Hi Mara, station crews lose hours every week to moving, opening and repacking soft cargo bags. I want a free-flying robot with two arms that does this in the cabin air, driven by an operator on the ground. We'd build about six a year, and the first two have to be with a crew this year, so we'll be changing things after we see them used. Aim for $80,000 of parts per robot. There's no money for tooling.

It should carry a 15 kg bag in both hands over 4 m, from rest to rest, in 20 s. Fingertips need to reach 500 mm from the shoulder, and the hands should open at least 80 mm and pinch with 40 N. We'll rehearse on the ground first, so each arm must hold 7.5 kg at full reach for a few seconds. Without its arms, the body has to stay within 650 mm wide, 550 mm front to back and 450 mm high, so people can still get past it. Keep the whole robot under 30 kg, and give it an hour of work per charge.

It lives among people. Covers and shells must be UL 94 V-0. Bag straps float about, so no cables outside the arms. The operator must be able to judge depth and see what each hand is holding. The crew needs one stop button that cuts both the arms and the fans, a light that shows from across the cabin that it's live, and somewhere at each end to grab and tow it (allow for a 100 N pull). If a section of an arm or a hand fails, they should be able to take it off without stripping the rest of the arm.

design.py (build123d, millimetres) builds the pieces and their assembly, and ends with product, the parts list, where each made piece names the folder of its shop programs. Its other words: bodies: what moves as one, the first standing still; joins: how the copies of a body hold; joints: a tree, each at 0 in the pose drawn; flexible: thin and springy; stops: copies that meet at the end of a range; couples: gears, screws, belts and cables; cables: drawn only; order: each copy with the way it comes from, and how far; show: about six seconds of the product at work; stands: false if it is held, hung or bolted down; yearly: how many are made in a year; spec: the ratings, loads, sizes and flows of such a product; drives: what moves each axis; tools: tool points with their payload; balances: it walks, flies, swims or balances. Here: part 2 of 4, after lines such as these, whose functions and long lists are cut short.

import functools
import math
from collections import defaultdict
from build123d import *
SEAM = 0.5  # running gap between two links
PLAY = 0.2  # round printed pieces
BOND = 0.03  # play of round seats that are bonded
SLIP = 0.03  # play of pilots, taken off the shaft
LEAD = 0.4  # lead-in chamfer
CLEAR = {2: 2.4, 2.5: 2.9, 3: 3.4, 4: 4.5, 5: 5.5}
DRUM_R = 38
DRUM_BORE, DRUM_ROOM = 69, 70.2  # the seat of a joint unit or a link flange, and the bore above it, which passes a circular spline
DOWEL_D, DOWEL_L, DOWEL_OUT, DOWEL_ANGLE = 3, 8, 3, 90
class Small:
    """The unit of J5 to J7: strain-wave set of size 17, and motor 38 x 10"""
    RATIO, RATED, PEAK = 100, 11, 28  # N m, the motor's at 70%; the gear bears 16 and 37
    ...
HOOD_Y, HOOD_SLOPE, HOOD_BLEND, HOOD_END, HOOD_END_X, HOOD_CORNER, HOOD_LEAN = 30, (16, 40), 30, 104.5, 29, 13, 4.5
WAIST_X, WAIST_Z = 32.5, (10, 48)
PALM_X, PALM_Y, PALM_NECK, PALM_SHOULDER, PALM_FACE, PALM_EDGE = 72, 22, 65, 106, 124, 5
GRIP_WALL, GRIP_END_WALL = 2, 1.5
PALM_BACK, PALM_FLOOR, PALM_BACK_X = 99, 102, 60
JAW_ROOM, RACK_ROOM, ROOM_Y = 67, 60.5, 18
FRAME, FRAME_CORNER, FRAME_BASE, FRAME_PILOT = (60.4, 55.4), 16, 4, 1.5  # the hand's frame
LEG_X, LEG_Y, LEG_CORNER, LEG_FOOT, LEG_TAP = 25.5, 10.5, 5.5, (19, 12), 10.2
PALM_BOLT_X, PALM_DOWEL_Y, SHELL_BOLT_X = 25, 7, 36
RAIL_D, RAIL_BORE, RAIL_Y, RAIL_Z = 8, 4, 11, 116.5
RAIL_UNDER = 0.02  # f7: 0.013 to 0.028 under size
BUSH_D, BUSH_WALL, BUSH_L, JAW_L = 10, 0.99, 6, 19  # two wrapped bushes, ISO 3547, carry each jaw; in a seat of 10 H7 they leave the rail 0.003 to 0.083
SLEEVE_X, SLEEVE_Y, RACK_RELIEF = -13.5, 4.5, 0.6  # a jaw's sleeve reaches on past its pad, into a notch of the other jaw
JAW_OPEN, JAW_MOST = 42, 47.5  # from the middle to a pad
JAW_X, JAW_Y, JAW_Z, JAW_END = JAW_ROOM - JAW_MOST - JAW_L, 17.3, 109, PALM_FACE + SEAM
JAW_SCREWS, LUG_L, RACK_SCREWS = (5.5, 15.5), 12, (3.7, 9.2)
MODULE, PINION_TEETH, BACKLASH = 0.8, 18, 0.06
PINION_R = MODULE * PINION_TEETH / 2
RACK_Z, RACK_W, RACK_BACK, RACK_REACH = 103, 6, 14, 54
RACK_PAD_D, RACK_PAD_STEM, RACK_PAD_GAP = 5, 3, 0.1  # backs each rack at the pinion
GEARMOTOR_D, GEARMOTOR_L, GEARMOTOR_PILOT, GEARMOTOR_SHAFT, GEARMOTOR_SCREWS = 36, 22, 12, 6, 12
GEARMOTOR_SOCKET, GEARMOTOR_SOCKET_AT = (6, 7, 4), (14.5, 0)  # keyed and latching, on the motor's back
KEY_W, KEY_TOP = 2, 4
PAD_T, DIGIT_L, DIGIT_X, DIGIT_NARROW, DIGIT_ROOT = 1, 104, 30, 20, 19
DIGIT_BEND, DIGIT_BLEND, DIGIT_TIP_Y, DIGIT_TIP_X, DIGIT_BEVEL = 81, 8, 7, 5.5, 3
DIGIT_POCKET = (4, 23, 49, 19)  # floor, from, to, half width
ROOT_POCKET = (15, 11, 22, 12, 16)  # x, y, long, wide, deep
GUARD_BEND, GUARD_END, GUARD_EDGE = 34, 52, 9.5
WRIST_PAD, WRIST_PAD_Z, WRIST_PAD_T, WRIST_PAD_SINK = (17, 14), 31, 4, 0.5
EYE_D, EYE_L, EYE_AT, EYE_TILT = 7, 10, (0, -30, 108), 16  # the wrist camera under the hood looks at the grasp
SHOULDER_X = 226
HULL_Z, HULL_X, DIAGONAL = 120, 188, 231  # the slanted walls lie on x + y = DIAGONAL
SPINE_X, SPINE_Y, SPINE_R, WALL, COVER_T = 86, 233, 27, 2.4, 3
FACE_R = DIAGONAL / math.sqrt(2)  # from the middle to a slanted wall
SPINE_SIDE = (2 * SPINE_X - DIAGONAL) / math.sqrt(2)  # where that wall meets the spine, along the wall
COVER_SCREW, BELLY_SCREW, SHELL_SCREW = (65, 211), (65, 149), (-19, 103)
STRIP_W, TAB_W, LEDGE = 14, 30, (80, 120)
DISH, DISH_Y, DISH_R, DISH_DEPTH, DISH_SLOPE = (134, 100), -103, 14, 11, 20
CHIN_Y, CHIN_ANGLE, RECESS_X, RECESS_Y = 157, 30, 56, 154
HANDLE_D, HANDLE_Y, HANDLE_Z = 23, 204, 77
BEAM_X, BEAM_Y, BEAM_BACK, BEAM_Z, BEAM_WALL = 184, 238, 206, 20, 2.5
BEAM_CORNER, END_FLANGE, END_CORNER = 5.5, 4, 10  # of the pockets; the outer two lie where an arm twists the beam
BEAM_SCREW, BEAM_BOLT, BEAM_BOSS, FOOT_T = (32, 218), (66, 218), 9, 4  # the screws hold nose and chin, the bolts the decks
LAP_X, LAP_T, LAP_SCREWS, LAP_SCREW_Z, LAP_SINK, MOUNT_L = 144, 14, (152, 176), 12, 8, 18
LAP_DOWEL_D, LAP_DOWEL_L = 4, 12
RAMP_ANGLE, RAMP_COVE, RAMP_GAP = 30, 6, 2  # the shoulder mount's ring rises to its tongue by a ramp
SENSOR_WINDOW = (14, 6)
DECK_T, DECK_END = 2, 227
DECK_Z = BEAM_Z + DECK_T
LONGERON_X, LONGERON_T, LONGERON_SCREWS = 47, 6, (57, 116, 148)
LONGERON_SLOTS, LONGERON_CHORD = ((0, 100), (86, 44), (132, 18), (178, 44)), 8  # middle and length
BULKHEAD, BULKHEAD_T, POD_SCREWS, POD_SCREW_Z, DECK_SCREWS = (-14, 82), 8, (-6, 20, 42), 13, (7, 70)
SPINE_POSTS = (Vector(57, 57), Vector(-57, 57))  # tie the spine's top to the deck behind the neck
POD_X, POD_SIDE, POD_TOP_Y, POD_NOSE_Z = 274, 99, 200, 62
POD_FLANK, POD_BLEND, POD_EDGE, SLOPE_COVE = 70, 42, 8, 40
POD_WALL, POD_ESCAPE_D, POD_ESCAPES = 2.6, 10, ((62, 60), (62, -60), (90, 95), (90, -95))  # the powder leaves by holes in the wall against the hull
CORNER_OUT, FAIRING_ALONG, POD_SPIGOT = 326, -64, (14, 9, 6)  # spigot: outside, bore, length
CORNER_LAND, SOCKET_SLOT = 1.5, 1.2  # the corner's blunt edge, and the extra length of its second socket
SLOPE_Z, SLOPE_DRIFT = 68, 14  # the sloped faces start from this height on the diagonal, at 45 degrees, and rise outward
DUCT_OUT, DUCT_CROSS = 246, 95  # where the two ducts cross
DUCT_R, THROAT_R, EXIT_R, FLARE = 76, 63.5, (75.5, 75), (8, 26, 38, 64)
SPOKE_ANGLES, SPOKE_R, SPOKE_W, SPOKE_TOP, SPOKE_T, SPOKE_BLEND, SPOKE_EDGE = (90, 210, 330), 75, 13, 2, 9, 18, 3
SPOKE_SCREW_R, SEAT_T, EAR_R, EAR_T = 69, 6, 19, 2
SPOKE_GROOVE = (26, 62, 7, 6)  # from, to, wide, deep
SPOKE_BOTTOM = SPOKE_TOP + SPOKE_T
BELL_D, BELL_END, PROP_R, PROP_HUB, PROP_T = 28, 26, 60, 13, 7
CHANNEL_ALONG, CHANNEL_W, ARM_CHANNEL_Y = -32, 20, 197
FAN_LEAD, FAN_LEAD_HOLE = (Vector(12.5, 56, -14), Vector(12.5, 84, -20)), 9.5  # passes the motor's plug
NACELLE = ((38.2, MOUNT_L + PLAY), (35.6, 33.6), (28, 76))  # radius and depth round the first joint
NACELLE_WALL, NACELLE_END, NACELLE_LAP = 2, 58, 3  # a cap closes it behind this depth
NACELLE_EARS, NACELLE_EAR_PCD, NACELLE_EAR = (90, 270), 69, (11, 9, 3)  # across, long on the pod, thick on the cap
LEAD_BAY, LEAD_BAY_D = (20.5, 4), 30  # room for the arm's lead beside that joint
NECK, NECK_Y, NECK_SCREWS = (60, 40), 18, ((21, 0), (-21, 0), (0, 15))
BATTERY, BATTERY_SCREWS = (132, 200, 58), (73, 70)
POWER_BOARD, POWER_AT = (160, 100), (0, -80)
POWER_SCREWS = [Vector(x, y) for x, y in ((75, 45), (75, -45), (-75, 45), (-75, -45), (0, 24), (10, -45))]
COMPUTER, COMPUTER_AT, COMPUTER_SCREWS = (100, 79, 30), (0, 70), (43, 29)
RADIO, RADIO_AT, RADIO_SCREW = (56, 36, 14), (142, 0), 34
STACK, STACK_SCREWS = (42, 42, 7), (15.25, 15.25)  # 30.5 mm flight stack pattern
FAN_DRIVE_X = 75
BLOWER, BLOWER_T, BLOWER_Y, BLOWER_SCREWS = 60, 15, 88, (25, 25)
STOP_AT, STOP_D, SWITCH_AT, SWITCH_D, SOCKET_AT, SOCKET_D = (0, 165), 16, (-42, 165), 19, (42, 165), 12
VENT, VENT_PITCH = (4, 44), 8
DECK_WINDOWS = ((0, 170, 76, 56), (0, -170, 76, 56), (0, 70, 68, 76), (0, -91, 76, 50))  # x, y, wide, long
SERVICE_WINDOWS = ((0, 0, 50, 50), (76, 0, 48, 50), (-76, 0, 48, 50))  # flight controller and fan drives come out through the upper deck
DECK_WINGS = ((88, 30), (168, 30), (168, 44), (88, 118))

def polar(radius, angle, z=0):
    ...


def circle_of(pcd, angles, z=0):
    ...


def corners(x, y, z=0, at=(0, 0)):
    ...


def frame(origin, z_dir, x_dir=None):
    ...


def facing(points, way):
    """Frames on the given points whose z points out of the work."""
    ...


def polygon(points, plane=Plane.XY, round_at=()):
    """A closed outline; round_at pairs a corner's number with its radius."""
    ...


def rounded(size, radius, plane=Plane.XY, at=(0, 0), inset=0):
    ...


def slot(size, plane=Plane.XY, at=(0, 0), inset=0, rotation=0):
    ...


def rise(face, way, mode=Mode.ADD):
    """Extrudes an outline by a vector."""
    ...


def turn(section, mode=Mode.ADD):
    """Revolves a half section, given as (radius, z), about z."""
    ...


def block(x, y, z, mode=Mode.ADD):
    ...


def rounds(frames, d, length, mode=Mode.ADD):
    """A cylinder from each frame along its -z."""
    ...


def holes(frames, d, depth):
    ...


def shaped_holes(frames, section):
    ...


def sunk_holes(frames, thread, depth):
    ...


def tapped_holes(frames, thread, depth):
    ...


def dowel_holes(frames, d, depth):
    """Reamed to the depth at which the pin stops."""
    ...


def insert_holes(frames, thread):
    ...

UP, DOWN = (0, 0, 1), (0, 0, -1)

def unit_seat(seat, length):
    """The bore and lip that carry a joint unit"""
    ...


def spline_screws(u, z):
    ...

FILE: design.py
def gripper_skin(wall=0, end_wall=0):
    """The gripper's outside, or with walls the room within."""
    past, r, top = 2 * bool(wall), DRUM_R - wall, HOOD_Y - wall

    def plan(y, lean):
        x, waist, nose, end = r + 0.1, WAIST_X - wall, HOOD_END_X - wall - lean, HOOD_END - wall - lean
        half = [(x, -5), (x, WAIST_Z[0]), (waist, WAIST_Z[1]), (waist, PALM_NECK), (nose, end)]
        return polygon(half + [(-a, b) for a, b in reversed(half)], Plane.XZ.offset(-y), [(k, HOOD_CORNER - wall - lean) for k in (4, 5)])

    with BuildPart() as skin:
        rounds([Pos(0, 0, HOOD_END)], 2 * r, HOOD_END + past)
        side = [(r + 1, -5), (r + 1, HOOD_SLOPE[0] - 3), (top, HOOD_SLOPE[1]), (top, HOOD_END + 1)]
        rise(polygon(side + [(-a, b) for a, b in reversed(side)], Plane.YZ.offset(-PALM_X), [(k, HOOD_BLEND - wall) for k in (2, 5)]), (2 * PALM_X, 0, 0), Mode.INTERSECT)
        lean = HOOD_LEAN * (DRUM_R + 1 - PALM_Y) / (HOOD_Y - PALM_Y)
        loft([plan(-DRUM_R - 1, lean), plan(-PALM_Y, 0), plan(PALM_Y, 0), plan(DRUM_R + 1, lean)], ruled=True, mode=Mode.INTERSECT)
        with BuildPart():
            shift = 1.4 * wall
            half = [(WAIST_X - 8 - shift, PALM_NECK - 8), (PALM_X - end_wall, PALM_SHOULDER + shift - end_wall), (PALM_X - end_wall, PALM_FACE + past)]
            rise(polygon(half + [(-a, b) for a, b in reversed(half)], Plane.XZ.offset(wall - PALM_Y), [(1, 12 - wall), (4, 12 - wall)]), (0, 2 * (wall - PALM_Y), 0))
            rise(rounded((2 * (PALM_X - end_wall), 2 * (PALM_Y - wall)), PALM_EDGE - wall), (0, 0, PALM_FACE + past), Mode.INTERSECT)
    return skin.part


def waist_frame(side):
    """On the flat of the gripper's waist, z outward and x toward the fingers."""
    along = Vector(side * (WAIST_X - DRUM_R), 0, WAIST_Z[1] - WAIST_Z[0])
    origin = Vector(side * (DRUM_R + 0.1), 0, WAIST_Z[0]) + along * ((WRIST_PAD_Z - WAIST_Z[0]) / along.Z)
    return frame(origin, (side * along.Z, 0, DRUM_R - WAIST_X), along) * Pos(0, 0, -WRIST_PAD_SINK)


def rail_frames(x):
    return facing([(x, y, RAIL_Z) for y in (RAIL_Y, -RAIL_Y)], (1, 0, 0))


EYE_FRAME = frame(EYE_AT, (0, math.sin(math.radians(EYE_TILT)), math.cos(math.radians(EYE_TILT))), (1, 0, 0))
SHELL_INSERTS = facing([(x, 0, PALM_BACK) for x in (SHELL_BOLT_X, -SHELL_BOLT_X)], UP)


def make_gripper_shell():
    def eye_profile(points, width, mode, round_at=()):
        rise(EYE_FRAME * polygon(points, Plane.YZ.offset(-width / 2), round_at), (width, 0, 0), mode)

    with BuildPart() as room:
        add(gripper_skin(GRIP_WALL, GRIP_END_WALL))
        for x in (SHELL_BOLT_X, -SHELL_BOLT_X):  # ledges for the palm's screws
            block((x - 5, x + 5), (-5, 5), (PALM_NECK - 8, PALM_BACK), Mode.SUBTRACT)
    with BuildPart() as shell:
        add(gripper_skin())
        eye_profile([(9, 0), (-6, 0), (-6, -19), (12, -38), (16, -20)], EYE_D + 5, Mode.ADD, [(2, 8)])
        add(room.part, mode=Mode.SUBTRACT)
        holes([EYE_FRAME], EYE_D + PLAY, EYE_L)
        eye_profile([(-2.5, -EYE_L), (-2.5, -17), (8, -28), (16, -28), (14, -17), (2.5, -EYE_L)], 4, Mode.SUBTRACT)
        insert_holes(SHELL_INSERTS, 3)
        for side in (1, -1):
            with BuildSketch(Plane(waist_frame(side))):
                Ellipse(WRIST_PAD[0] + PLAY, WRIST_PAD[1] + PLAY)
            extrude(amount=2, mode=Mode.SUBTRACT)
    return shell.part


FRAME_TOP, FRAME_BORE, FRAME_BORE_END = Small.FLANGE_END + FRAME_BASE, Small.BACK_D + 0.6, 40
PALM_BOLTS = [Vector(side * PALM_BOLT_X, 0, PALM_BACK) for side in (1, -1)]
PALM_DOWELS = [Vector(side * PALM_BOLT_X, side * PALM_DOWEL_Y, PALM_BACK) for side in (1, -1)]
PALM_DOWEL_SEAT = DOWEL_L - 2.5


def frame_outline():
    return rounded(FRAME, FRAME_CORNER, Plane.XY.offset(Small.FLANGE_END - FRAME_PILOT))


def frame_window():
    high = PALM_BACK - LEG_FOOT[1]
    return rounded((2 * LEG_X, high - FRAME_TOP), LEG_CORNER, Plane.XZ.offset(-LEG_Y), (0, (high + FRAME_TOP) / 2))


def make_hand_frame():
    """Centres on the last joint's motor flange, and carries the palm on two legs astride its board"""
    with BuildPart() as piece:
        rise(frame_outline(), (0, 0, FRAME_BASE + FRAME_PILOT))
        block((-FRAME[0] / 2, FRAME[0] / 2), (-LEG_Y, LEG_Y), (FRAME_TOP, PALM_BACK))
        rise(frame_window(), (0, -2 * LEG_Y, 0), Mode.SUBTRACT)
        block((-LEG_FOOT[0], LEG_FOOT[0]), (-LEG_Y, LEG_Y), (FRAME_BORE_END, PALM_BACK), Mode.SUBTRACT)
        holes([Pos(0, 0, Small.FLANGE_END)], Small.FLANGE_D + SLIP, FRAME_PILOT)
        holes([Pos(0, 0, FRAME_BORE_END)], FRAME_BORE, FRAME_BORE_END)
        holes(facing(spline_screws(Small, FRAME_TOP), UP), CLEAR[3], FRAME_BASE)
        tapped_holes(facing(PALM_BOLTS, UP), 4, LEG_TAP)
        dowel_holes(facing(PALM_DOWELS, UP), DOWEL_D, PALM_DOWEL_SEAT)
    return piece.part


def make_wrist_pad():
    with BuildPart() as pad:
        with BuildSketch():
            Ellipse(*WRIST_PAD)
        extrude(amount=WRIST_PAD_T)
        fillet(pad.edges().sort_by(Axis.Z)[-1], WRIST_PAD_T - WRIST_PAD_SINK)
    return pad.part


PALM_SIZE = (2 * (PALM_X - GRIP_END_WALL - PLAY), 2 * (PALM_Y - GRIP_WALL - PLAY))
PALM_BEVEL = 11.5


def palm_outline():
    return rounded(PALM_SIZE, PALM_EDGE - GRIP_WALL, Plane.XY.offset(PALM_BACK))


def palm_rooms():
    """The pockets in which the jaws and the racks run, each with its floor."""
    return [(rounded((2 * half, 2 * ROOM_Y), 2.2, Plane.XY.offset(PALM_FACE)), floor) for half, floor in ((JAW_ROOM, JAW_Z - 0.4), (RACK_ROOM, PALM_FLOOR))]


PALM_SCREWS = circle_of(2 * GEARMOTOR_SCREWS, (0, 180), PALM_FLOOR) + circle_of(2 * SHELL_BOLT_X, (0, 180), PALM_FLOOR)
PALM_BOLT_SEATS = circle_of(2 * PALM_BOLT_X, (0, 180), PALM_FLOOR)
RAIL_SEAT = RAIL_D  # H7: the rails slide in, and the shell's end walls shut them in
RACK_PAD_SEATS = [frame((-side * RACK_PAD_D / 2, side * ROOM_Y, RACK_Z + RACK_W / 2), (0, -side, 0)) for side in (1, -1)]
PALM_WALL = PALM_SIZE[1] / 2 - ROOM_Y


def make_palm():
    x = PALM_SIZE[0] / 2
    with BuildPart() as palm:
        rise(palm_outline(), (0, 0, PALM_FACE - PALM_BACK))
        for side in (1, -1):
            rise(polygon([(side * PALM_BACK_X, PALM_BACK), (side * x, PALM_BACK), (side * x, PALM_BACK + PALM_BEVEL)], Plane.XZ.offset(-PALM_Y)), (0, -2 * PALM_Y, 0), Mode.SUBTRACT)
        for room, floor in palm_rooms():
            rise(room, (0, 0, floor - PALM_FACE), Mode.SUBTRACT)
        thick = PALM_FLOOR - PALM_BACK
        holes([Pos(0, 0, PALM_FLOOR)], GEARMOTOR_PILOT + SLIP, thick)
        sunk_holes(facing(PALM_SCREWS, UP), 3, thick)
        sunk_holes(facing(PALM_BOLT_SEATS, UP), 4, thick)
        holes(facing(PALM_DOWELS, DOWN), DOWEL_D + SLIP, thick)
        holes(RACK_PAD_SEATS, RACK_PAD_STEM, PALM_WALL)
        r = RAIL_SEAT / 2
        shaped_holes(rail_frames(x), [(0, 0), (r + LEAD, 0), (r, -LEAD), (r, LEAD - 2 * x), (r + LEAD, -2 * x), (0, -2 * x)])
    return palm.part


def rack_pad_section():
    head, stem, face, end = RACK_PAD_D / 2, RACK_PAD_STEM / 2 + 0.04, ROOM_Y - RACK_BACK - RACK_PAD_GAP, 0.1 - PALM_WALL
    return [(0, end), (stem - 0.3, end), (stem, end + 0.3), (stem, 0), (head, 0), (head, face), (0, face)]


def make_rack_pad():
    """Takes the teeth's separating force into the palm's wall, so that the rails don't."""
    with BuildPart() as pad:
        turn(rack_pad_section())
    return pad.part


def make_jaw_rail():
    with BuildPart() as rail:
        add(make_pin(RAIL_D - RAIL_UNDER, -PALM_SIZE[0] / 2, PALM_SIZE[0] / 2))
        holes([Pos(0, 0, PALM_SIZE[0] / 2)], RAIL_BORE, PALM_SIZE[0])
    return rail.part


def jaw_key():
    x, y, _, wide, _ = ROOT_POCKET
    return rounded((10, wide - 2 * SLIP), 3.2, Plane.XY.offset(JAW_END), (x - 4, y))


JAW_SLOT, KEY_H = (RAIL_D + 1, RAIL_D + 0.04), 1.5


JAW_BACK, JAW_UNDER, RACK_SEAT_Y, SLEEVE_TOP = JAW_X + JAW_L, JAW_Z + RACK_RELIEF, PINION_R - MODULE - RACK_RELIEF, JAW_END - 1
FORK_X = 1.2 - SLEEVE_X


def jaw_outline():
    notch = 0.3 - SLEEVE_Y
    points = [(SLEEVE_X, JAW_Y), (SLEEVE_X, SLEEVE_Y), (JAW_X, SLEEVE_Y), (JAW_X, notch), (FORK_X, notch), (FORK_X, -JAW_Y), (JAW_BACK, -JAW_Y), (JAW_BACK, JAW_Y)]
    return polygon(points, Plane.XY.offset(RACK_Z), [(2, 2.1), (3, 2.2), (4, 2.1), (5, 2.2), (6, 2.2), (7, 2.2)])


def make_jaw_block():
    """x counts from the finger pad's face. The sleeve runs on one rail and the fork on the other, over the other jaw's rack."""
    with BuildPart() as jaw:
        rise(jaw_outline(), (0, 0, JAW_END - RACK_Z))
        block((SLEEVE_X, JAW_BACK), (-JAW_Y, RACK_BACK), (RACK_Z, JAW_Z), Mode.SUBTRACT)
        block((SLEEVE_X, JAW_BACK), (-JAW_Y, RACK_SEAT_Y), (JAW_Z, JAW_UNDER), Mode.SUBTRACT)
        for span in ((SLEEVE_X, JAW_X), (JAW_X + LUG_L, JAW_BACK)):
            block(span, (RACK_BACK, JAW_Y), (RACK_Z, JAW_Z), Mode.SUBTRACT)
        block((SLEEVE_X, JAW_X), (-JAW_Y, JAW_Y), (SLEEVE_TOP, JAW_END), Mode.SUBTRACT)
        rise(jaw_key(), (0, 0, KEY_H))
        r, long = BUSH_D / 2, JAW_BACK - SLEEVE_X
        shaped_holes(rail_frames(JAW_BACK)[:1], [(0, 0), (r + 0.3, 0), (r, -0.3), (r, -long), (0, -long)])
        rise(slot(JAW_SLOT, Plane.YZ.offset(FORK_X - 3), (-RAIL_Y, RAIL_Z)), (JAW_L, 0, 0), Mode.SUBTRACT)
        sunk_holes(facing([(x, 0, JAW_UNDER) for x in JAW_SCREWS], DOWN), 3, JAW_END - JAW_UNDER)
        sunk_holes(facing([(x, JAW_Y, RACK_Z + RACK_W / 2) for x in RACK_SCREWS], (0, 1, 0)), 2, JAW_Y - RACK_BACK)
    return jaw.part


RACK_TAP, FINGER_TAP = 3.3, 7.5
RACK_END = JAW_X + LUG_L
RACK_PITCH = math.pi * MODULE
RACK_GAPS = [k * RACK_PITCH - JAW_OPEN for k in range(-4, 22)]  # one gap faces the pinion's middle as drawn


def rack_outline():
    """The free end has a lead-in under the other jaw."""
    top = RACK_Z + RACK_W
    return polygon([(-RACK_REACH, RACK_Z), (RACK_END, RACK_Z), (RACK_END, top), (1 - RACK_REACH, top), (-RACK_REACH, top - 1)], Plane.XZ.offset(-RACK_BACK))


def make_rack():
    lean = math.tan(math.radians(20))
    half = RACK_PITCH / 4 + BACKLASH / 2
    tip, root = PINION_R - MODULE, PINION_R + 1.25 * MODULE
    with BuildPart() as rack:
        rise(rack_outline(), (0, tip - RACK_BACK, 0))
        with BuildSketch(Plane.XY.offset(RACK_Z)):
            with Locations(*[(x, 0) for x in RACK_GAPS]):
                Polygon((-half - MODULE * lean, tip), (half + MODULE * lean, tip), (half - 1.25 * MODULE * lean, root), (-half + 1.25 * MODULE * lean, root), align=None)
        extrude(amount=RACK_W, mode=Mode.SUBTRACT)
        tapped_holes(facing([(x, RACK_BACK, RACK_Z + RACK_W / 2) for x in RACK_SCREWS], (0, 1, 0)), 2, RACK_TAP)
    return rack.part


PINION_Z, PINION_W = RACK_Z - 0.4, RACK_W


def make_pinion():
    pressure = math.radians(20)
    base, root, tip = PINION_R * math.cos(pressure), PINION_R - 1.25 * MODULE, PINION_R + MODULE

    def half_angle(r):
        roll = math.acos(min(base / r, 1))
        return math.degrees((RACK_PITCH / 2 - BACKLASH) / (2 * PINION_R) + math.tan(pressure) - pressure - math.tan(roll) + roll)

    radii = [base + (tip - base) * k / 4 for k in range(5)]
    with BuildPart() as pinion:
        with BuildSketch() as tooth:
            with BuildLine():
                for way in (1, -1):
                    Spline(*[polar(r, way * half_angle(r)) for r in radii])
                    Line(polar(base, way * half_angle(base)), (0, 0))
                ThreePointArc(polar(tip, half_angle(tip)), (tip, 0), polar(tip, -half_angle(tip)))
            make_face()
        pinion.pending_faces.clear(), pinion.pending_face_planes.clear()
        with BuildSketch(Plane.XY.offset(PINION_Z)):
            Circle(root)
            with PolarLocations(0, PINION_TEETH):
                add(tooth.sketch)
            Circle((GEARMOTOR_SHAFT + BOND) / 2, mode=Mode.SUBTRACT)
            Rectangle(KEY_TOP, KEY_W, align=(Align.MIN, Align.CENTER), mode=Mode.SUBTRACT)
        extrude(amount=PINION_W)
    return pinion.part


def make_gearmotor():
    with BuildPart() as case:
        rounds([Pos(0, 0, PALM_BACK)], GEARMOTOR_D, GEARMOTOR_L)
        rounds([Pos(0, 0, PALM_BACK + 2)], GEARMOTOR_PILOT, 2)
        with Locations(Pos(*GEARMOTOR_SOCKET_AT, PALM_BACK - GEARMOTOR_L)):
            Box(*GEARMOTOR_SOCKET, align=(Align.CENTER, Align.CENTER, Align.MAX))
        holes([Pos(0, 0, PALM_BACK + 2)], GEARMOTOR_SHAFT + 0.1, 12)
        holes(facing(circle_of(2 * GEARMOTOR_SCREWS, (0, 180), PALM_BACK), UP), 3, 7)
    return case.part


def make_gearmotor_shaft():
    with BuildPart() as shaft:
        rounds([Pos(0, 0, PINION_Z + PINION_W)], GEARMOTOR_SHAFT, PINION_Z + PINION_W - PALM_BACK + 9.9)
        block((0, KEY_TOP - 0.1), (0.01 - KEY_W / 2, KEY_W / 2 - 0.01), (PINION_Z, PINION_Z + PINION_W))
    return shaft.part


DIGIT_COVE = 3


def finger_outline():
    return polygon([(PAD_T, 0), (DIGIT_X, 0), (DIGIT_X, DIGIT_ROOT), (DIGIT_NARROW, DIGIT_ROOT), (DIGIT_NARROW, DIGIT_L - DIGIT_NARROW + DIGIT_TIP_X), (DIGIT_TIP_X, DIGIT_L), (PAD_T, DIGIT_L)],
                   Plane.XZ.offset(-PALM_Y), [(3, DIGIT_COVE)])


def finger_half_width(x, z):
    """The finger tapers from a bend that runs across it at 45 degrees."""
    run = DIGIT_L + DIGIT_TIP_X - DIGIT_BEND
    return PALM_Y - (PALM_Y - DIGIT_TIP_Y) * max(x + z - DIGIT_BEND, 0) / run


def finger_pocket(x, inset=0):
    _, z0, z1, half = DIGIT_POCKET
    return rounded((2 * half, z1 - z0), 5.5, Plane.YZ.offset(x), (0, (z0 + z1) / 2), inset)


def root_pockets():
    x, y, long, wide, _ = ROOT_POCKET
    return [rounded((long, wide), 3.2, at=(x, side * y)) for side in (1, -1)]


def make_finger():
    """x counts from the pad's face, z from the root."""
    with BuildPart() as finger:
        rise(finger_outline(), (0, -2 * PALM_Y, 0))
        fillet([e for e in finger.edges().filter_by(Axis.Z) if e.center().X > DIGIT_X - 0.1], PALM_EDGE)
        for side in (1, -1):
            bend = Vector(0, side * PALM_Y, DIGIT_BEND)
            tip = Vector(DIGIT_TIP_X, side * DIGIT_TIP_Y, DIGIT_L)
            split(bisect_by=Plane(bend, z_dir=(tip - bend).cross(Vector(-side, 0, side))), keep=Keep.TOP)
            fillet(finger.edges().sort_by_distance(bend + Vector(1, 0, -1) * (DIGIT_NARROW / 2))[0], DIGIT_BLEND)
            split(bisect_by=Plane((PAD_T, side * (PALM_Y - DIGIT_BEVEL), 0), z_dir=(1, -side, 0)), keep=Keep.TOP)
            start, end = [Vector(PAD_T, side * (finger_half_width(PAD_T, z) - DIGIT_BEVEL), z) for z in (DIGIT_BEND, DIGIT_L)]
            split(bisect_by=Plane(start, z_dir=(end - start).cross(Vector(side, 1, 0)) * -1), keep=Keep.TOP)
        rise(finger_pocket(DIGIT_POCKET[0]), (DIGIT_X, 0, 0), Mode.SUBTRACT)
        for pocket in root_pockets():
            rise(pocket, (0, 0, ROOT_POCKET[4]), Mode.SUBTRACT)
        tapped_holes(facing([(x, 0, 0) for x in JAW_SCREWS], DOWN), 3, FINGER_TAP)
    return finger.part


def finger_pad_outline():
    half = [(PALM_Y - DIGIT_BEVEL - 0.5, 2), (PALM_Y - DIGIT_BEVEL - 0.5, DIGIT_BEND - 1), (finger_half_width(PAD_T, DIGIT_L) - DIGIT_BEVEL, DIGIT_L - 0.5)]
    return polygon(half + [(-y, z) for y, z in reversed(half)], Plane.XY, [(k, 2) for k in (0, 2, 3, 5)])


def make_finger_pad():
    with BuildPart() as pad:
        rise(finger_pad_outline(), (0, 0, PAD_T))
    return pad.part


def make_finger_guard():
    with BuildPart() as guard:
        outline = [(DIGIT_NARROW, DIGIT_ROOT + PLAY), (DIGIT_X, DIGIT_ROOT + PLAY), (DIGIT_X, GUARD_BEND), (DIGIT_NARROW + 1, GUARD_END), (DIGIT_NARROW, GUARD_END)]
        rise(polygon(outline, Plane.XZ.offset(-PALM_Y), [(0, DIGIT_COVE), (2, 10)]), (0, -2 * PALM_Y, 0))
        rise(rounded((2 * DIGIT_X, 2 * PALM_Y), GUARD_EDGE), (0, 0, DIGIT_L), Mode.INTERSECT)
        rise(finger_pocket(DIGIT_NARROW, PLAY), (-1.5, 0, 0))  # plugs the finger's pocket
    return guard.part


# ---------------------------------------------------------------- pods and fans

OUT, ALONG = polar(1, 45), polar(1, -45)


def diagonal(out, along, z=0):
    return OUT * out + ALONG * along + Vector(0, 0, z)


def wall_frame(along, z, depth=0):
    """On the hull's slanted wall, z outward."""
    return frame(diagonal(FACE_R - depth, along, z), OUT, ALONG)


def duct_frame(up):
    """In the mouth of a pod's upper (1) or lower (-1) duct: z out of the mouth, y down the sloped face."""
    axis = (Vector(0, 0, up) - ALONG).normalized()
    return frame(diagonal(DUCT_OUT, DUCT_CROSS) + axis * ((DUCT_CROSS + SLOPE_Z) / math.sqrt(2)), axis, OUT * -up) * Rot(0, 0, 180)


DUCTS = (duct_frame(1), duct_frame(-1))
SHOULDER_SEAT = frame((SHOULDER_X, BEAM_Y, 0), (0, -1, 0), (-1, 0, 0))
POD_INSERTS = [wall_frame(along, z) * Rot(180, 0, 0) for along in POD_SCREWS for z in (POD_SCREW_Z, -POD_SCREW_Z)]
CORNER_SPIGOTS = [frame(diagonal(CORNER_OUT, 30, z), OUT, UP) for z in (52, -52)]

FAIRING_SPIGOTS = [frame(diagonal(206, FAIRING_ALONG), -ALONG, UP)]
POD_PRINT = Rot(0, 0, 45)  # the pod itself is drawn square to the printer's room
SPOKE_SEATS = facing(circle_of(2 * SPOKE_SCREW_R, SPOKE_ANGLES, -SPOKE_BOTTOM - SEAT_T), DOWN)


def duct(exit_r, wall):
    """The air's way: a mouth, a throat round the propeller, and an exit as wide as the mouth."""
    mouth, throat, throat_end, exit = (-depth for depth in FLARE)
    mouth_r, throat_r, exit_r = (r + wall for r in (DUCT_R, THROAT_R, exit_r))
    with BuildPart() as air:
        with BuildSketch(Plane.XZ):
            with BuildLine():
                Polyline((exit_r, exit), (exit_r, -260), (0, -260), (0, 40), (mouth_r, 40), (mouth_r, mouth))
                Spline((mouth_r, mouth), (throat_r, throat), tangents=((0, -1), (0, -1)))
                Line((throat_r, throat), (throat_r, throat_end))
                Spline((throat_r, throat_end), (exit_r, exit), tangents=((0, -1), (0, -1)))
            make_face()
        revolve(axis=Axis.Z)
        for angle in SPOKE_ANGLES:  # a seat under each spoke
            with Locations(Rot(0, 0, angle)):
                if wall:
                    block((THROAT_R, DUCT_R + 2 * wall), (-SPOKE_W / 2 - wall, SPOKE_W / 2 + wall), (exit - wall, 10))
                else:
                    block((THROAT_R + 0.5, DUCT_R + 2), (-SPOKE_W / 2, SPOKE_W / 2), (throat, -SPOKE_BOTTOM), Mode.SUBTRACT)
                    block((THROAT_R, SPOKE_R + PLAY), (-SPOKE_W / 2 - PLAY, SPOKE_W / 2 + PLAY), (-SPOKE_BOTTOM, mouth + 2))
    return air.part


def widened(face, by):
    return Face(face.outer_wire().offset_2d(by, kind=Kind.INTERSECTION)) if by else face


def pod_body(wall=0):
    """The pod's outside, or with a wall the room within."""
    inner, side, x0 = DIAGONAL, POD_SIDE * math.sqrt(2), SPINE_X + 2 * PLAY
    plan = [(x0, inner - x0), ((inner + side) / 2, (inner - side) / 2), (POD_X, POD_X - side), (POD_X, BEAM_Y + 10), (x0, BEAM_Y + 10)]
    profile = [(0, HULL_Z), (POD_TOP_Y, HULL_Z), (BEAM_Y, POD_NOSE_Z), (BEAM_Y, -POD_NOSE_Z), (POD_TOP_Y, -HULL_Z), (0, -HULL_Z)]
    with BuildPart() as pod:
        rise(widened(polygon(plan, Plane.XY.offset(-HULL_Z - 10), [(2, POD_FLANK)]), -wall), (0, 0, 2 * HULL_Z + 20))
        rise(widened(polygon(profile, Plane.YZ, [(k, POD_BLEND) for k in (1, 2, 3, 4)]), -wall), (POD_X + 10, 0, 0), Mode.INTERSECT)
        rim = [e for e in pod.edges() if e.center().X > (inner + side) / 2 + 1 and (abs(e.center().Z) > POD_NOSE_Z - 20 or e.center().Y > BEAM_Y - wall - 1)]
        fillet(rim, POD_EDGE - wall)
        for up in (1, -1):
            slope = [(-140, DECK_Z), (DECK_Z - SLOPE_Z, DECK_Z), (HULL_Z - SLOPE_Z, HULL_Z), (HULL_Z, HULL_Z), (HULL_Z, HULL_Z + 10), (-140, HULL_Z + 10)]
            scoop = polygon([(along, up * z) for along, z in slope], Plane(OUT * (FACE_R - 10), x_dir=ALONG, z_dir=-OUT), [(1, SLOPE_COVE), (2, 12)])
            rise(widened(scoop, wall), diagonal(BEAM_Y, -SLOPE_DRIFT), Mode.SUBTRACT)
        for at, exit_r in zip(DUCTS, EXIT_R):
            add(at * duct(exit_r, wall), mode=Mode.SUBTRACT)
        block((0, BEAM_X + PLAY + wall), (BEAM_BACK - PLAY - wall, BEAM_Y), (-BEAM_Z - PLAY - wall, BEAM_Z + PLAY + wall), Mode.SUBTRACT)
        if wall:
            rounds([seat * Pos(0, 0, 1) for seat in POD_INSERTS], 12, 14, Mode.SUBTRACT)
    return pod.part


@functools.cache
def pod_shell():
    with BuildPart() as room:
        add(pod_body(POD_WALL).solids().sort_by(SortBy.VOLUME)[-1])
        with Locations(CORNER_SPIGOTS[0], FAIRING_SPIGOTS[0]):  # a wall on each side of each bonded face
            Box(4 * HULL_Z, 4 * HULL_Z, 2 * POD_WALL, mode=Mode.SUBTRACT)
    with BuildPart() as pod:
        add(pod_body())
        add([piece for piece in room.solids() if piece.volume > 2000], mode=Mode.SUBTRACT)
    return pod.part


def pod_holes():
    """Screws, inserts, escape holes and cable ways"""
    insert_holes(POD_INSERTS, 4)
    holes([wall_frame(*place) * Rot(180, 0, 0) for place in POD_ESCAPES], POD_ESCAPE_D, POD_WALL + 1)
    with Locations(wall_frame(CHANNEL_ALONG, 0, 20) * Rot(0, 0, 45)):
        Box(CHANNEL_W, CHANNEL_W, DUCT_OUT - FACE_R + 32, align=(Align.CENTER, Align.CENTER, Align.MIN), mode=Mode.SUBTRACT)
    start, end = FAN_LEAD
    for at in DUCTS:
        holes([at * seat for seat in SPOKE_SEATS], CLEAR[3], SEAT_T + 1)
        holes([at * seat * Pos(0, 0, 45) for seat in SPOKE_SEATS], 6.4, 45)
        holes([at * frame(end, end - start) * Pos(0, 0, 4)], FAN_LEAD_HOLE, (end - start).length + 4)


def mount_outline(grow=0, reach=SHOULDER_X - BEAM_X - PLAY):
    with BuildSketch() as outline:
        Circle(DRUM_R + grow)
        Rectangle(reach + grow, 2 * (BEAM_Z + grow), align=(Align.MIN, Align.CENTER))
        fillet([v for v in outline.vertices() if v.X < DRUM_R and abs(abs(v.Y) - BEAM_Z - grow) < 0.01], 6 - grow)
    return outline.face()


NACELLE_INSERTS = facing(circle_of(NACELLE_EAR_PCD, NACELLE_EARS, NACELLE_END), UP)


def ramp_room():
    """Opens the nacelle's wall for the ramp of the shoulder mount"""
    low, high = MOUNT_L + PLAY, TONGUE_END + PLAY
    side = [(RAMP_FOOT - RAMP_GAP, low), (TONGUE_ROOT, low), (TONGUE_ROOT, high), (TONGUE_ROOT - RAMP_GAP, high)]
    with BuildPart() as room:
        rise(mount_outline(PLAY + NACELLE_WALL), (0, 0, high))
        rise(polygon(side, Plane.XZ.offset(-2 * DRUM_R)), (0, -4 * DRUM_R, 0), Mode.INTERSECT)
    return room.part


def nacelle_outline(z, grow):
    with BuildSketch(Plane.XY.offset(z)) as outline:
        Circle(NACELLE[2][0] + grow)
        with Locations(LEAD_BAY):
            Circle(LEAD_BAY_D / 2 + grow)
    return outline.sketch.face()


def make_nacelle_cap():
    """Comes out through the ducts' exit, and lays the first joint's plugs, board, encoders and brake open"""
    floor, wall, (ear, _, thick) = NACELLE[2][1], NACELLE_WALL, NACELLE_EAR
    with BuildPart() as cap:
        rise(nacelle_outline(NACELLE_END, wall), (0, 0, floor + wall - NACELLE_END))
        chamfer(cap.edges().group_by(Axis.Z)[-1], wall / 2)
        rise(nacelle_outline(NACELLE_END - NACELLE_LAP, wall + 1.5), (0, 0, NACELLE_LAP + thick))
        rounds([at * Pos(0, 0, thick) for at in NACELLE_INSERTS], ear, thick)
        rise(nacelle_outline(NACELLE_END, wall + 1.5 * PLAY), (0, 0, -NACELLE_LAP), Mode.SUBTRACT)
        holes(NACELLE_INSERTS, ear + 3 * PLAY, NACELLE_LAP)
        rise(nacelle_outline(NACELLE_END, 0), (0, 0, floor - NACELLE_END), Mode.SUBTRACT)
        holes([at * Pos(0, 0, thick) for at in NACELLE_INSERTS], CLEAR[3], thick)
    return cap.part


@functools.cache
def front_pod_shell():
    (r0, z0), (r1, z1), (r2, z2) = NACELLE
    with BuildPart() as pod:
        add(pod_shell())
        wall, end, neck = NACELLE_WALL, NACELLE_END, z1 + r1 - r2
        nacelle = [(0, 5), (r0 + wall, 5), (r0 + wall, z0 + 2), (r1 + wall, z0 + 8), (r1 + wall, z1 + 1), (r2 + wall, neck + 1), (r2 + wall, end), (0, end)]
        add(SHOULDER_SEAT * Solid.revolve(polygon(nacelle, Plane.XZ), 360, Axis.Z))
        rounds([SHOULDER_SEAT * Pos(*LEAD_BAY, end)], LEAD_BAY_D + 2 * wall, end - z0)
        rounds([SHOULDER_SEAT * at for at in NACELLE_INSERTS], *NACELLE_EAR[:2])
        insert_holes([SHOULDER_SEAT * at for at in NACELLE_INSERTS], 3)
        shaped_holes([SHOULDER_SEAT], [(0, 0), (r1, 0), (r1, z1), (r2, neck), (r2, z2), (0, z2)])
        holes([SHOULDER_SEAT * Pos(*LEAD_BAY, z2 - 0.5)], LEAD_BAY_D, z2 - 0.5)
        rise(SHOULDER_SEAT * mount_outline(PLAY), (0, -z0, 0), Mode.SUBTRACT)
        add(SHOULDER_SEAT * ramp_room(), mode=Mode.SUBTRACT)
        block((BEAM_X, SHOULDER_X - r2), (BEAM_BACK - PLAY, BEAM_Y - MOUNT_L), (-BEAM_Z - PLAY, BEAM_Z + PLAY), Mode.SUBTRACT)
        with Locations(frame((SHOULDER_X - r2, ARM_CHANNEL_Y, 0), (-1, 0, 0), (0, 1, 1))):
            Box(10, 10, 52, align=(Align.CENTER, Align.CENTER, Align.MIN), mode=Mode.SUBTRACT)
    return pod.part


def corner_room(land):
    """What is parted from a pod as its corner. The parting turns square to the front and to the flank, so that the corner ends in no knife edge."""
    across, x1, y1 = CORNER_OUT * math.sqrt(2), POD_X - land, BEAM_Y - land
    outline = [(across - y1, y1), (x1, across - x1), (POD_X + 10, across - x1), (POD_X + 10, BEAM_Y + 10), (across - y1, BEAM_Y + 10)]
    return Solid.extrude(polygon(outline, Plane.XY.offset(-HULL_Z - 10)), (0, 0, 2 * HULL_Z + 20))


def make_pod(front):
    """One socket locates the corner; the other is a slot, which only keeps it from turning."""
    wide, _, long = POD_SPIGOT
    with BuildPart() as middle:
        add(front_pod_shell() if front else pod_shell())
        add(corner_room(CORNER_LAND - PLAY), mode=Mode.SUBTRACT)
        split(bisect_by=Plane(FAIRING_SPIGOTS[0]), keep=Keep.BOTTOM)
        holes([CORNER_SPIGOTS[0], *FAIRING_SPIGOTS], wide + PLAY, long + 1)
        rise(slot((wide + PLAY + SOCKET_SLOT, wide + PLAY), Plane(CORNER_SPIGOTS[1])), OUT * -(long + 1), Mode.SUBTRACT)
        pod_holes()
    with BuildPart() as pod:
        add(POD_PRINT.inverse() * middle.part)
    return pod.part


def make_pod_tip(shell, spigots):
    """A pod's corner or fairing; the powder leaves through the spigots."""
    wide, bore, long = POD_SPIGOT
    with BuildPart() as tip:
        add(shell)
        if spigots is CORNER_SPIGOTS:
            add(corner_room(CORNER_LAND), mode=Mode.INTERSECT)
        else:
            split(bisect_by=Plane(spigots[0]), keep=Keep.TOP)
        rounds(spigots, wide, long)
        holes([at * Pos(0, 0, POD_WALL + 1) for at in spigots], bore, long + POD_WALL + 1)
    return tip.part


SPOKE_TAP = 6.8


def spoke_outline():
    with BuildSketch() as outline:
        for angle in SPOKE_ANGLES:
            with Locations(Rot(0, 0, angle)):
                Rectangle(SPOKE_R + 5, SPOKE_W, align=(Align.MIN, Align.CENTER))
        fillet([v for v in outline.vertices() if math.hypot(v.X, v.Y) < SPOKE_W], SPOKE_BLEND)
    return outline.face()


def spoke_grooves():
    start, end, wide, _ = SPOKE_GROOVE
    return [Rot(0, 0, angle) * slot((end - start, wide), Plane.XY.offset(-SPOKE_BOTTOM), ((start + end) / 2, 0)) for angle in SPOKE_ANGLES]


def make_fan_spokes():
    with BuildPart() as spokes:
        rise(Pos(0, 0, -SPOKE_BOTTOM) * spoke_outline(), (0, 0, SPOKE_T))
        fillet([e for e in spokes.edges().group_by(Axis.Z)[-1] if math.hypot(e.center().X, e.center().Y) < SPOKE_R], SPOKE_EDGE)
        rounds([Location()], 2 * SPOKE_R, SPOKE_BOTTOM, Mode.INTERSECT)
        for groove in spoke_grooves():
            rise(groove, (0, 0, SPOKE_GROOVE[3]), Mode.SUBTRACT)
        tapped_holes(facing([p for r in (EAR_R, SPOKE_SCREW_R) for p in circle_of(2 * r, SPOKE_ANGLES, -SPOKE_BOTTOM)], DOWN), 3, SPOKE_TAP)
    return spokes.part


def make_fan_stator():
    base = -SPOKE_BOTTOM
    with BuildPart() as stator:
        rounds([Pos(0, 0, base)], BELL_D - 5, BELL_END - SPOKE_BOTTOM - 2)
        for angle in SPOKE_ANGLES:
            rise(Rot(0, 0, angle) * slot((EAR_R + 7, 7), Plane.XY.offset(base), (EAR_R / 2, 0)), (0, 0, -EAR_T))
        holes(facing(circle_of(2 * EAR_R, SPOKE_ANGLES, base), UP), CLEAR[3], EAR_T)
        holes([Pos(0, 0, base - 2)], 5.1, BELL_END)
    return stator.part


FAN_SHAFT_END = BELL_END + PROP_T + 7


def make_fan_rotor():
    r, rim = BELL_D / 2, -SPOKE_BOTTOM - 4.5
    with BuildPart() as bell:
        turn([(0, -SPOKE_BOTTOM - 2.1), (2.5, -SPOKE_BOTTOM - 2.1), (2.5, 1.8 - BELL_END), (r - 2.2, 1.8 - BELL_END), (r - 2.2, rim), (r, rim), (r, 1 - BELL_END), (r - 1, -BELL_END),
              (2.5, -BELL_END), (2.5, -FAN_SHAFT_END), (0, -FAN_SHAFT_END)])
    return bell.part


def make_propeller(hand):
    """Three blades of a symmetric section, which push equally both ways."""
    stations = ((5, 7, 42), (16, 13, 30), (30, 17, 19), (46, 15, 14), (PROP_R - 0.5, 7, 11))  # radius, chord, pitch angle
    middle = -BELL_END - PROP_T / 2
    with BuildPart() as blade:
        for radius, chord, angle in stations:
            with BuildSketch(Plane.YZ.offset(radius).shift_origin((radius, 0, middle))):
                Ellipse(chord / 2, 0.8, rotation=hand * angle)
        loft()
    with BuildPart() as propeller:
        rounds([Pos(0, 0, -BELL_END)], PROP_HUB, PROP_T)
        add([Rot(0, 0, angle) * blade.part for angle in SPOKE_ANGLES])
        holes([Pos(0, 0, -BELL_END)], 5.1, PROP_T)
    return propeller.part


# ---------------------------------------------------------------- frame

LAP_TAP, DECK_TAP, BEAM_TAP = 11.2, 9.2, 12.2
BEAM_BOSSES = (-BEAM_BOLT[0], -BEAM_SCREW[0], BEAM_SCREW[0], BEAM_BOLT[0])
BEAM_WEBS = (4 - LAP_X - BEAM_BOSS / 2, *BEAM_BOSSES, LAP_X - 4 + BEAM_BOSS / 2)  # the outer pockets end 4 short of the laps
BEAM_POCKETS = [((a + b) / 2, b - a - BEAM_BOSS) for a, b in zip(BEAM_WEBS, BEAM_WEBS[1:])]  # middle, length
LAP_HOLES = [Vector(x, BEAM_Y - LAP_T, z) for x in LAP_SCREWS for z in (LAP_SCREW_Z, -LAP_SCREW_Z)]
LAP_DOWELS = [Vector(sum(LAP_SCREWS) / 2, BEAM_Y - LAP_T, z) for z in (LAP_SCREW_Z, -LAP_SCREW_Z)]


def beam_pocket(middle, length):
    flange, corner = (END_FLANGE, END_CORNER) if abs(middle) > BEAM_BOLT[0] else (BEAM_WALL, BEAM_CORNER)
    return rounded((length, 2 * (BEAM_Z - flange)), corner, Plane.XZ.offset(-BEAM_BACK), (middle, 0))


def make_crossbeam():
    with BuildPart() as beam:
        block((-BEAM_X, BEAM_X), (BEAM_BACK, BEAM_Y), (-BEAM_Z, BEAM_Z))
        chamfer(beam.edges().group_by(Axis.Y)[-1], LEAD)
        for pocket in BEAM_POCKETS:
            rise(beam_pocket(*pocket), (0, BEAM_Y - BEAM_BACK - BEAM_WALL, 0), Mode.SUBTRACT)
        rise(rounded(SENSOR_WINDOW, 2.2, Plane.XZ.offset(-BEAM_Y)), (0, -BEAM_WALL, 0), Mode.SUBTRACT)
        for side in (1, -1):
            block((side * (LAP_X - PLAY), side * BEAM_X), (BEAM_BACK, BEAM_Y - LAP_T), (-BEAM_Z, BEAM_Z), Mode.SUBTRACT)
            tapped_holes(facing([(side * p.X, p.Y, p.Z) for p in LAP_HOLES], (0, -1, 0)), 5, LAP_TAP)
            dowel_holes(facing([(side * p.X, p.Y, p.Z) for p in LAP_DOWELS], (0, -1, 0)), LAP_DOWEL_D, LAP_DOWEL_L / 2)
            tapped_holes(facing([(x, BEAM_SCREW[1], side * BEAM_Z) for x in BEAM_BOSSES], (0, 0, side)), 4, BEAM_TAP)
    return beam.part


TONGUE_END, TONGUE_ROOT = BEAM_Y - BEAM_BACK, DRUM_BORE / 2 + 1.5
RAMP_FOOT = TONGUE_ROOT - (TONGUE_END - MOUNT_L) / math.tan(math.radians(RAMP_ANGLE))
SPLINE_ROOM = 2 * NACELLE[1][0]  # the nacelle's bore runs on through the ramp
MOUNT_HOLES, MOUNT_DOWELS = ([Vector(SHOULDER_X - p.X, p.Z, TONGUE_END) for p in points] for points in (LAP_HOLES, LAP_DOWELS))
LAP_COUNTERBORE = 9.5


def make_shoulder_mount():
    above_ring = [(-DRUM_R, MOUNT_L), (RAMP_FOOT, MOUNT_L), (TONGUE_ROOT, TONGUE_END), (-DRUM_R, TONGUE_END)]
    with BuildPart() as mount:
        rise(mount_outline(reach=SHOULDER_X - LAP_X), (0, 0, TONGUE_END))
        rise(polygon(above_ring, Plane.XZ.offset(-DRUM_R), [(1, RAMP_COVE)]), (0, -2 * DRUM_R, 0), Mode.SUBTRACT)
        holes([Pos(0, 0, TONGUE_END)], SPLINE_ROOM, TONGUE_END - MOUNT_L)
        block((SHOULDER_X - BEAM_X - PLAY, SHOULDER_X), (-BEAM_Z, BEAM_Z), (0, LAP_T), Mode.SUBTRACT)
        unit_seat(Location(), MOUNT_L)
        holes(facing(MOUNT_HOLES, UP), CLEAR[5], TONGUE_END - LAP_T)
        holes(facing(MOUNT_HOLES, UP), LAP_COUNTERBORE, LAP_SINK)
        holes(facing(MOUNT_DOWELS, UP), LAP_DOWEL_D + SLIP, TONGUE_END - LAP_T)
    return mount.part


BULKHEAD_HOLES = [Vector(x, y) for x in POD_SCREWS for y in (POD_SCREW_Z, -POD_SCREW_Z)]


def bulkhead_blank():
    """x runs along the slanted wall, y is up."""
    with BuildSketch() as blank:
        add(rounded((BULKHEAD[1] - BULKHEAD[0], 2 * BEAM_Z), 1, at=(sum(BULKHEAD) / 2, 0)))
        add(slot((76, 10), at=(sum(BULKHEAD) / 2, 0)), mode=Mode.SUBTRACT)
    return blank.face()


def make_bulkhead():
    with BuildPart() as bulkhead:
        rise(bulkhead_blank(), (0, 0, BULKHEAD_T))
        holes(facing(BULKHEAD_HOLES, DOWN), CLEAR[4], BULKHEAD_T)
        for side in (1, -1):
            tapped_holes(facing([(x, side * BEAM_Z, BULKHEAD_T / 2) for x in DECK_SCREWS], (0, side, 0)), 4, DECK_TAP)
    return bulkhead.part


LONGERON_TAP = 7
LONGERON_HOLES = [side * x for x in LONGERON_SCREWS for side in (1, -1)]


def longeron_blank():
    """Runs from beam to beam between the decks; x is along the hull, y is up"""
    with BuildSketch() as blank:
        add(rounded((2 * (BEAM_BACK - PLAY), 2 * BEAM_Z), 1))
        for middle, length in LONGERON_SLOTS:
            add([rounded((length, 2 * (BEAM_Z - LONGERON_CHORD)), 6, at=(x, 0)) for x in {middle, -middle}], mode=Mode.SUBTRACT)
    return blank.face()


def make_longeron():
    with BuildPart() as longeron:
        rise(longeron_blank(), (0, 0, LONGERON_T))
        for side in (1, -1):
            tapped_holes(facing([(x, side * BEAM_Z, LONGERON_T / 2) for x in LONGERON_HOLES], (0, side, 0)), 3, LONGERON_TAP)
    return longeron.part


QUARTERS = (Location(), Rot(0, 180, 0), Rot(180, 0, 0), Rot(0, 0, 180))  # rear right, rear left, front right, front left
BULKHEAD_SCREWS = [p for along in DECK_SCREWS for p in corners(*tuple(diagonal(FACE_R - BULKHEAD_T / 2, along))[:2])]
LONGERON_SEATS = [p for y in LONGERON_SCREWS for p in corners(LONGERON_X, y)]
UPPER_STANDOFFS = [p + Vector(POWER_AT) for p in POWER_SCREWS] + corners(*COMPUTER_SCREWS, at=COMPUTER_AT)
LOWER_STANDOFFS = [p for x in (0, FAN_DRIVE_X, -FAN_DRIVE_X) for p in corners(*STACK_SCREWS, at=(x, 0))]
RADIO_NUTS = [Vector(RADIO_AT[0] + x, RADIO_AT[1]) for x in (RADIO_SCREW, -RADIO_SCREW)]
CLINCH_HOLE = {3: 4.2, 4: 5.4}


def deck_blank(upper):
    x, inner, nose = HULL_X - WALL - 0.5, DIAGONAL - 0.2, SPINE_X - WALL - 0.5
    half = [(nose, -DECK_END), (nose, nose - inner), (x, x - inner), (x, inner - x), (nose, inner - nose), (nose, DECK_END)]
    with BuildSketch() as blank:
        add(polygon(half + [(-a, -b) for a, b in half], round_at=[(k, SPINE_R - 3) for k in (0, 5, 6, 11)] + [(k, 3) for k in (1, 2, 3, 4, 7, 8, 9, 10)]))
        for x, y, wide, long in DECK_WINDOWS + SERVICE_WINDOWS * upper:
            add(rounded((wide, long), 6, at=(x, y)), mode=Mode.SUBTRACT)
        for i, j in ((1, 1), (1, -1), (-1, 1), (-1, -1)):
            add(polygon([(i * a, j * b) for a, b in DECK_WINGS], round_at=[(k, 5) for k in range(4)]), mode=Mode.SUBTRACT)
        with Locations(*BULKHEAD_SCREWS, *corners(*BEAM_SCREW), *corners(*BEAM_BOLT), *SPINE_POSTS * upper):
            Circle(CLEAR[4] / 2, mode=Mode.SUBTRACT)
        with Locations(*LONGERON_SEATS):
            Circle(CLEAR[3] / 2, mode=Mode.SUBTRACT)
        with Locations(*(UPPER_STANDOFFS + RADIO_NUTS if upper else LOWER_STANDOFFS)):
            Circle(CLINCH_HOLE[3] / 2, mode=Mode.SUBTRACT)
        if not upper:
            with Locations(*corners(*BATTERY_SCREWS)):
                Circle(CLINCH_HOLE[4] / 2, mode=Mode.SUBTRACT)
    return blank.face()


def make_deck(upper):
    with BuildPart() as deck:
        rise(deck_blank(upper), (0, 0, DECK_T))
    return deck.part


# ---------------------------------------------------------------- hull covers

def mirrored(at, normal):
    """A frame on one slanted wall, taken across to its neighbour."""
    plane, normal = Plane(at), Vector(normal)
    return frame(*(v - normal * 2 * v.dot(normal) for v in (plane.origin, plane.z_dir, plane.x_dir)))


def strip_bed(depth, grow=0):
    """The orange edge strip's outline on the slanted wall."""
    start = SPINE_SIDE + PLAY - grow * 20
    return wall_frame(0, 0, depth) * polygon([(start, -DECK_Z + grow), (SPINE_SIDE + STRIP_W + grow, -DECK_Z + grow), (SPINE_SIDE + STRIP_W + grow, 1.5 - HULL_Z - grow), (start, 1.5 - HULL_Z - grow)])


SHELL_SCREW_FRAME = wall_frame(*SHELL_SCREW, 0.3)


def make_side_shell():
    def hull(inset):
        x0, x, slant = SPINE_X + SEAM - 2 * inset, HULL_X - inset, DIAGONAL - (0.3 + inset) * math.sqrt(2)
        with BuildPart() as solid:
            rise(polygon([(x0, x0 - slant), (x, x - slant), (x, slant - x), (x0, slant - x0)], Plane.XY.offset(SEAM / 2 - inset)), (0, 0, HULL_Z - SEAM / 2))
            fillet(solid.edges().filter_by(Axis.Y).group_by(Axis.X)[-1].sort_by(Axis.Z)[-1], 7 - inset)
        return solid.part

    with BuildPart() as shell:
        add(hull(0))
        add(hull(WALL), mode=Mode.SUBTRACT)
        block((0, HULL_X - WALL), (-SPINE_Y, SPINE_Y), (0, DECK_Z), Mode.SUBTRACT)
        block((LEDGE[0], SPINE_X + 4), (-LEDGE[1], LEDGE[1]), (HULL_Z - COVER_T - 2, HULL_Z - COVER_T))  # carries the spine's cover
        block((SPINE_X + SEAM, SPINE_X + 4), (-LEDGE[1], LEDGE[1]), (HULL_Z - COVER_T, HULL_Z - 1))
        holes([Pos(p.X, p.Y, DECK_Z + 4.5) for p in BULKHEAD_SCREWS], 8, 5)  # room for the deck's screws
        bed = strip_bed(0, PLAY)
        rise(bed, OUT * -6, Mode.SUBTRACT)
        rise(mirror(bed, Plane.XZ, mode=Mode.PRIVATE), ALONG * -6, Mode.SUBTRACT)
        sunk_holes([SHELL_SCREW_FRAME, mirrored(SHELL_SCREW_FRAME, (0, 1, 0))], 3, WALL + 1)
    return shell.part


STRIP_T, STRIP_H, STRIP_GAP = 2, HULL_Z - 1.5 - DECK_Z, 2.8
TAB_DEPTH = 0.3 + WALL


def strip_blank():
    return rounded((STRIP_W - STRIP_GAP, STRIP_H), 0.5)


def make_edge_strip():
    with BuildPart() as strip:
        rise(strip_blank(), (0, 0, STRIP_T))
    return strip.part


def spine_end(inset):
    return rounded((2 * SPINE_X, 2 * SPINE_Y), SPINE_R, Plane.XY.offset(BEAM_Z + PLAY), inset=inset)


def spine_end_fittings():
    """What nose and chin share: a foot on the deck, and a tab behind each side shell"""
    with BuildPart() as fittings:
        with BuildPart():
            start, end = SPINE_SIDE - 1, SPINE_SIDE + TAB_W
            tab = [diagonal(FACE_R - depth, along) for depth, along in ((TAB_DEPTH, start), (TAB_DEPTH, end), (TAB_DEPTH + WALL, end), (TAB_DEPTH + WALL, start))]
            rise(polygon([(p.X, p.Y) for p in tab], Plane.XY.offset(DECK_Z)), (0, 0, HULL_Z - COVER_T - DECK_Z))
            block((SPINE_X - 5, SPINE_X - 0.5), (DIAGONAL - SPINE_X - 4, DIAGONAL - SPINE_X + 2), (DECK_Z, HULL_Z - COVER_T))
            seat = wall_frame(*SHELL_SCREW, TAB_DEPTH)
            rounds([seat], 9, 9)
            insert_holes([seat], 3)
            mirror(about=Plane.YZ)
        with BuildPart():
            rise(Pos(0, 0, DECK_T - PLAY) * spine_end(1), (0, 0, FOOT_T))
            block((-SPINE_X, SPINE_X), (BEAM_BACK, SPINE_Y), (0, HULL_Z), Mode.INTERSECT)
            holes([Pos(side * BEAM_BOLT[0], BEAM_BOLT[1], DECK_Z + FOOT_T) for side in (1, -1)], 8, FOOT_T)
    return fittings.part


DECK_NOTCH = DIAGONAL - SPINE_X + 3
FOOT_SCREWS = [Vector(x, BEAM_SCREW[1], DECK_Z + FOOT_T) for x in (BEAM_SCREW[0], -BEAM_SCREW[0])]


def make_nose():
    top = HULL_Z - COVER_T
    with BuildPart() as nose:
        rise(spine_end(0), (0, 0, top - BEAM_Z - PLAY))
        rise(spine_end(WALL), (0, 0, top - BEAM_Z - 9), Mode.SUBTRACT)
        block((9 - COVER_SCREW[0], COVER_SCREW[0] - 9), (0, SPINE_Y - WALL), (0, top), Mode.SUBTRACT)
        block((WALL - SPINE_X, SPINE_X - WALL), (0, COVER_SCREW[1] - 8), (0, top), Mode.SUBTRACT)
        block((-SPINE_X, SPINE_X), (DIAGONAL - SPINE_X, SPINE_Y), (0, top), Mode.INTERSECT)
        block((-SPINE_X, SPINE_X), (0, DECK_NOTCH), (0, DECK_Z), Mode.SUBTRACT)
        add(spine_end_fittings())
        holes(facing(FOOT_SCREWS, UP), CLEAR[4], FOOT_T)
        insert_holes(facing([(x, COVER_SCREW[1], top) for x in (COVER_SCREW[0], -COVER_SCREW[0])], UP), 3)
    return nose.part


HANDLE_SEAT = RECESS_X + 6


def make_chin():
    top, slope = HULL_Z - COVER_T, math.radians(CHIN_ANGLE)

    def chin(inset):
        with BuildPart() as solid:
            rise(spine_end(inset), (0, 0, HULL_Z - BEAM_Z - PLAY))
            split(bisect_by=Plane((0, CHIN_Y, HULL_Z), z_dir=(0, math.sin(slope), math.cos(slope))).offset(-inset), keep=Keep.BOTTOM)
            block((-RECESS_X - inset, RECESS_X + inset), (RECESS_Y - inset, SPINE_Y), (0, HULL_Z), Mode.SUBTRACT)
        return solid.part

    with BuildPart() as piece:
        add(chin(0))
        add(chin(WALL), mode=Mode.SUBTRACT)
        block((-SPINE_X, SPINE_X), (DIAGONAL - SPINE_X, SPINE_Y), (0, HULL_Z), Mode.INTERSECT)
        rise(Pos(0, 0, -BEAM_Z - PLAY) * spine_end(WALL), (0, 0, DECK_Z), Mode.SUBTRACT)
        block((-SPINE_X, SPINE_X), (0, DECK_NOTCH), (0, DECK_Z), Mode.SUBTRACT)
        block((-RECESS_X, RECESS_X), (RECESS_Y, BEAM_BACK), (DECK_Z, DECK_Z + FOOT_T))
        block((1 - SPINE_X, SPINE_X - 1), (BELLY_SCREW[1] - 4, CHIN_Y + 3), (top - 9, top - 0.5))
        block((1 - SPINE_X, SPINE_X - 1), (BELLY_SCREW[1] - 4, CHIN_Y), (top - 1, top))
        block((-SPINE_X, SPINE_X), (0, CHIN_Y), (top, HULL_Z), Mode.SUBTRACT)
        block((-RECESS_X, RECESS_X), (RECESS_Y, SPINE_Y), (top - 9, top), Mode.SUBTRACT)
        add(spine_end_fittings())
        for side in (1, -1):
            seat = frame((side * SPINE_X, HANDLE_Y, HANDLE_Z), (side, 0, 0))
            rounds([seat * Pos(0, 0, -2.2)], 13, SPINE_X - RECESS_X - 2.2)
            holes([seat], 8, SPINE_X - HANDLE_SEAT)
            holes([seat], CLEAR[4], SPINE_X - RECESS_X)
        holes(facing(FOOT_SCREWS, UP), CLEAR[4], FOOT_T)
        insert_holes(facing([(x, BELLY_SCREW[1], top) for x in (BELLY_SCREW[0], -BELLY_SCREW[0])], UP), 3)
    return piece.part


HANDLE_TAP, HANDLE_END = 11.5, RECESS_X - 0.02


def make_handle():
    r, end = HANDLE_D / 2, HANDLE_END
    with BuildPart() as handle:
        turn([(0, -end), (r - 1, -end), (r, 1 - end), (r, end - 1), (r - 1, end), (0, end)])
        tapped_holes([frame((0, 0, end), UP), frame((0, 0, -end), DOWN)], 4, HANDLE_TAP)
    return handle.part


NECK_HOLES = [Vector(x, NECK_Y + y) for x, y in NECK_SCREWS]
NECK_BORE = (26, 18)
SPINE_POST_L = HULL_Z - COVER_T - DECK_Z
BLOWER_HOLES = corners(*BLOWER_SCREWS, at=(0, BLOWER_Y))


def vents(y):
    return [slot(VENT[::-1], at=(k * VENT_PITCH, y), rotation=90) for k in range(-2, 3)]


def spine_openings():
    """Those whose rims a hand can meet."""
    return [rounded(DISH, DISH_R, at=(0, DISH_Y)), *vents(BLOWER_Y)]


def spine_top_blank():
    with BuildSketch() as blank:
        RectangleRounded(2 * SPINE_X, 2 * SPINE_Y, SPINE_R)
        add([*spine_openings(), slot(NECK_BORE, at=(0, NECK_Y - 2))], mode=Mode.SUBTRACT)
        for at, d in ((STOP_AT, STOP_D), (SWITCH_AT, SWITCH_D), (SOCKET_AT, SOCKET_D)):
            with Locations(at):
                Circle(d / 2 + 0.1, mode=Mode.SUBTRACT)
        with Locations(*NECK_HOLES):
            Circle(CLEAR[3] / 2, mode=Mode.SUBTRACT)
    return blank.face()
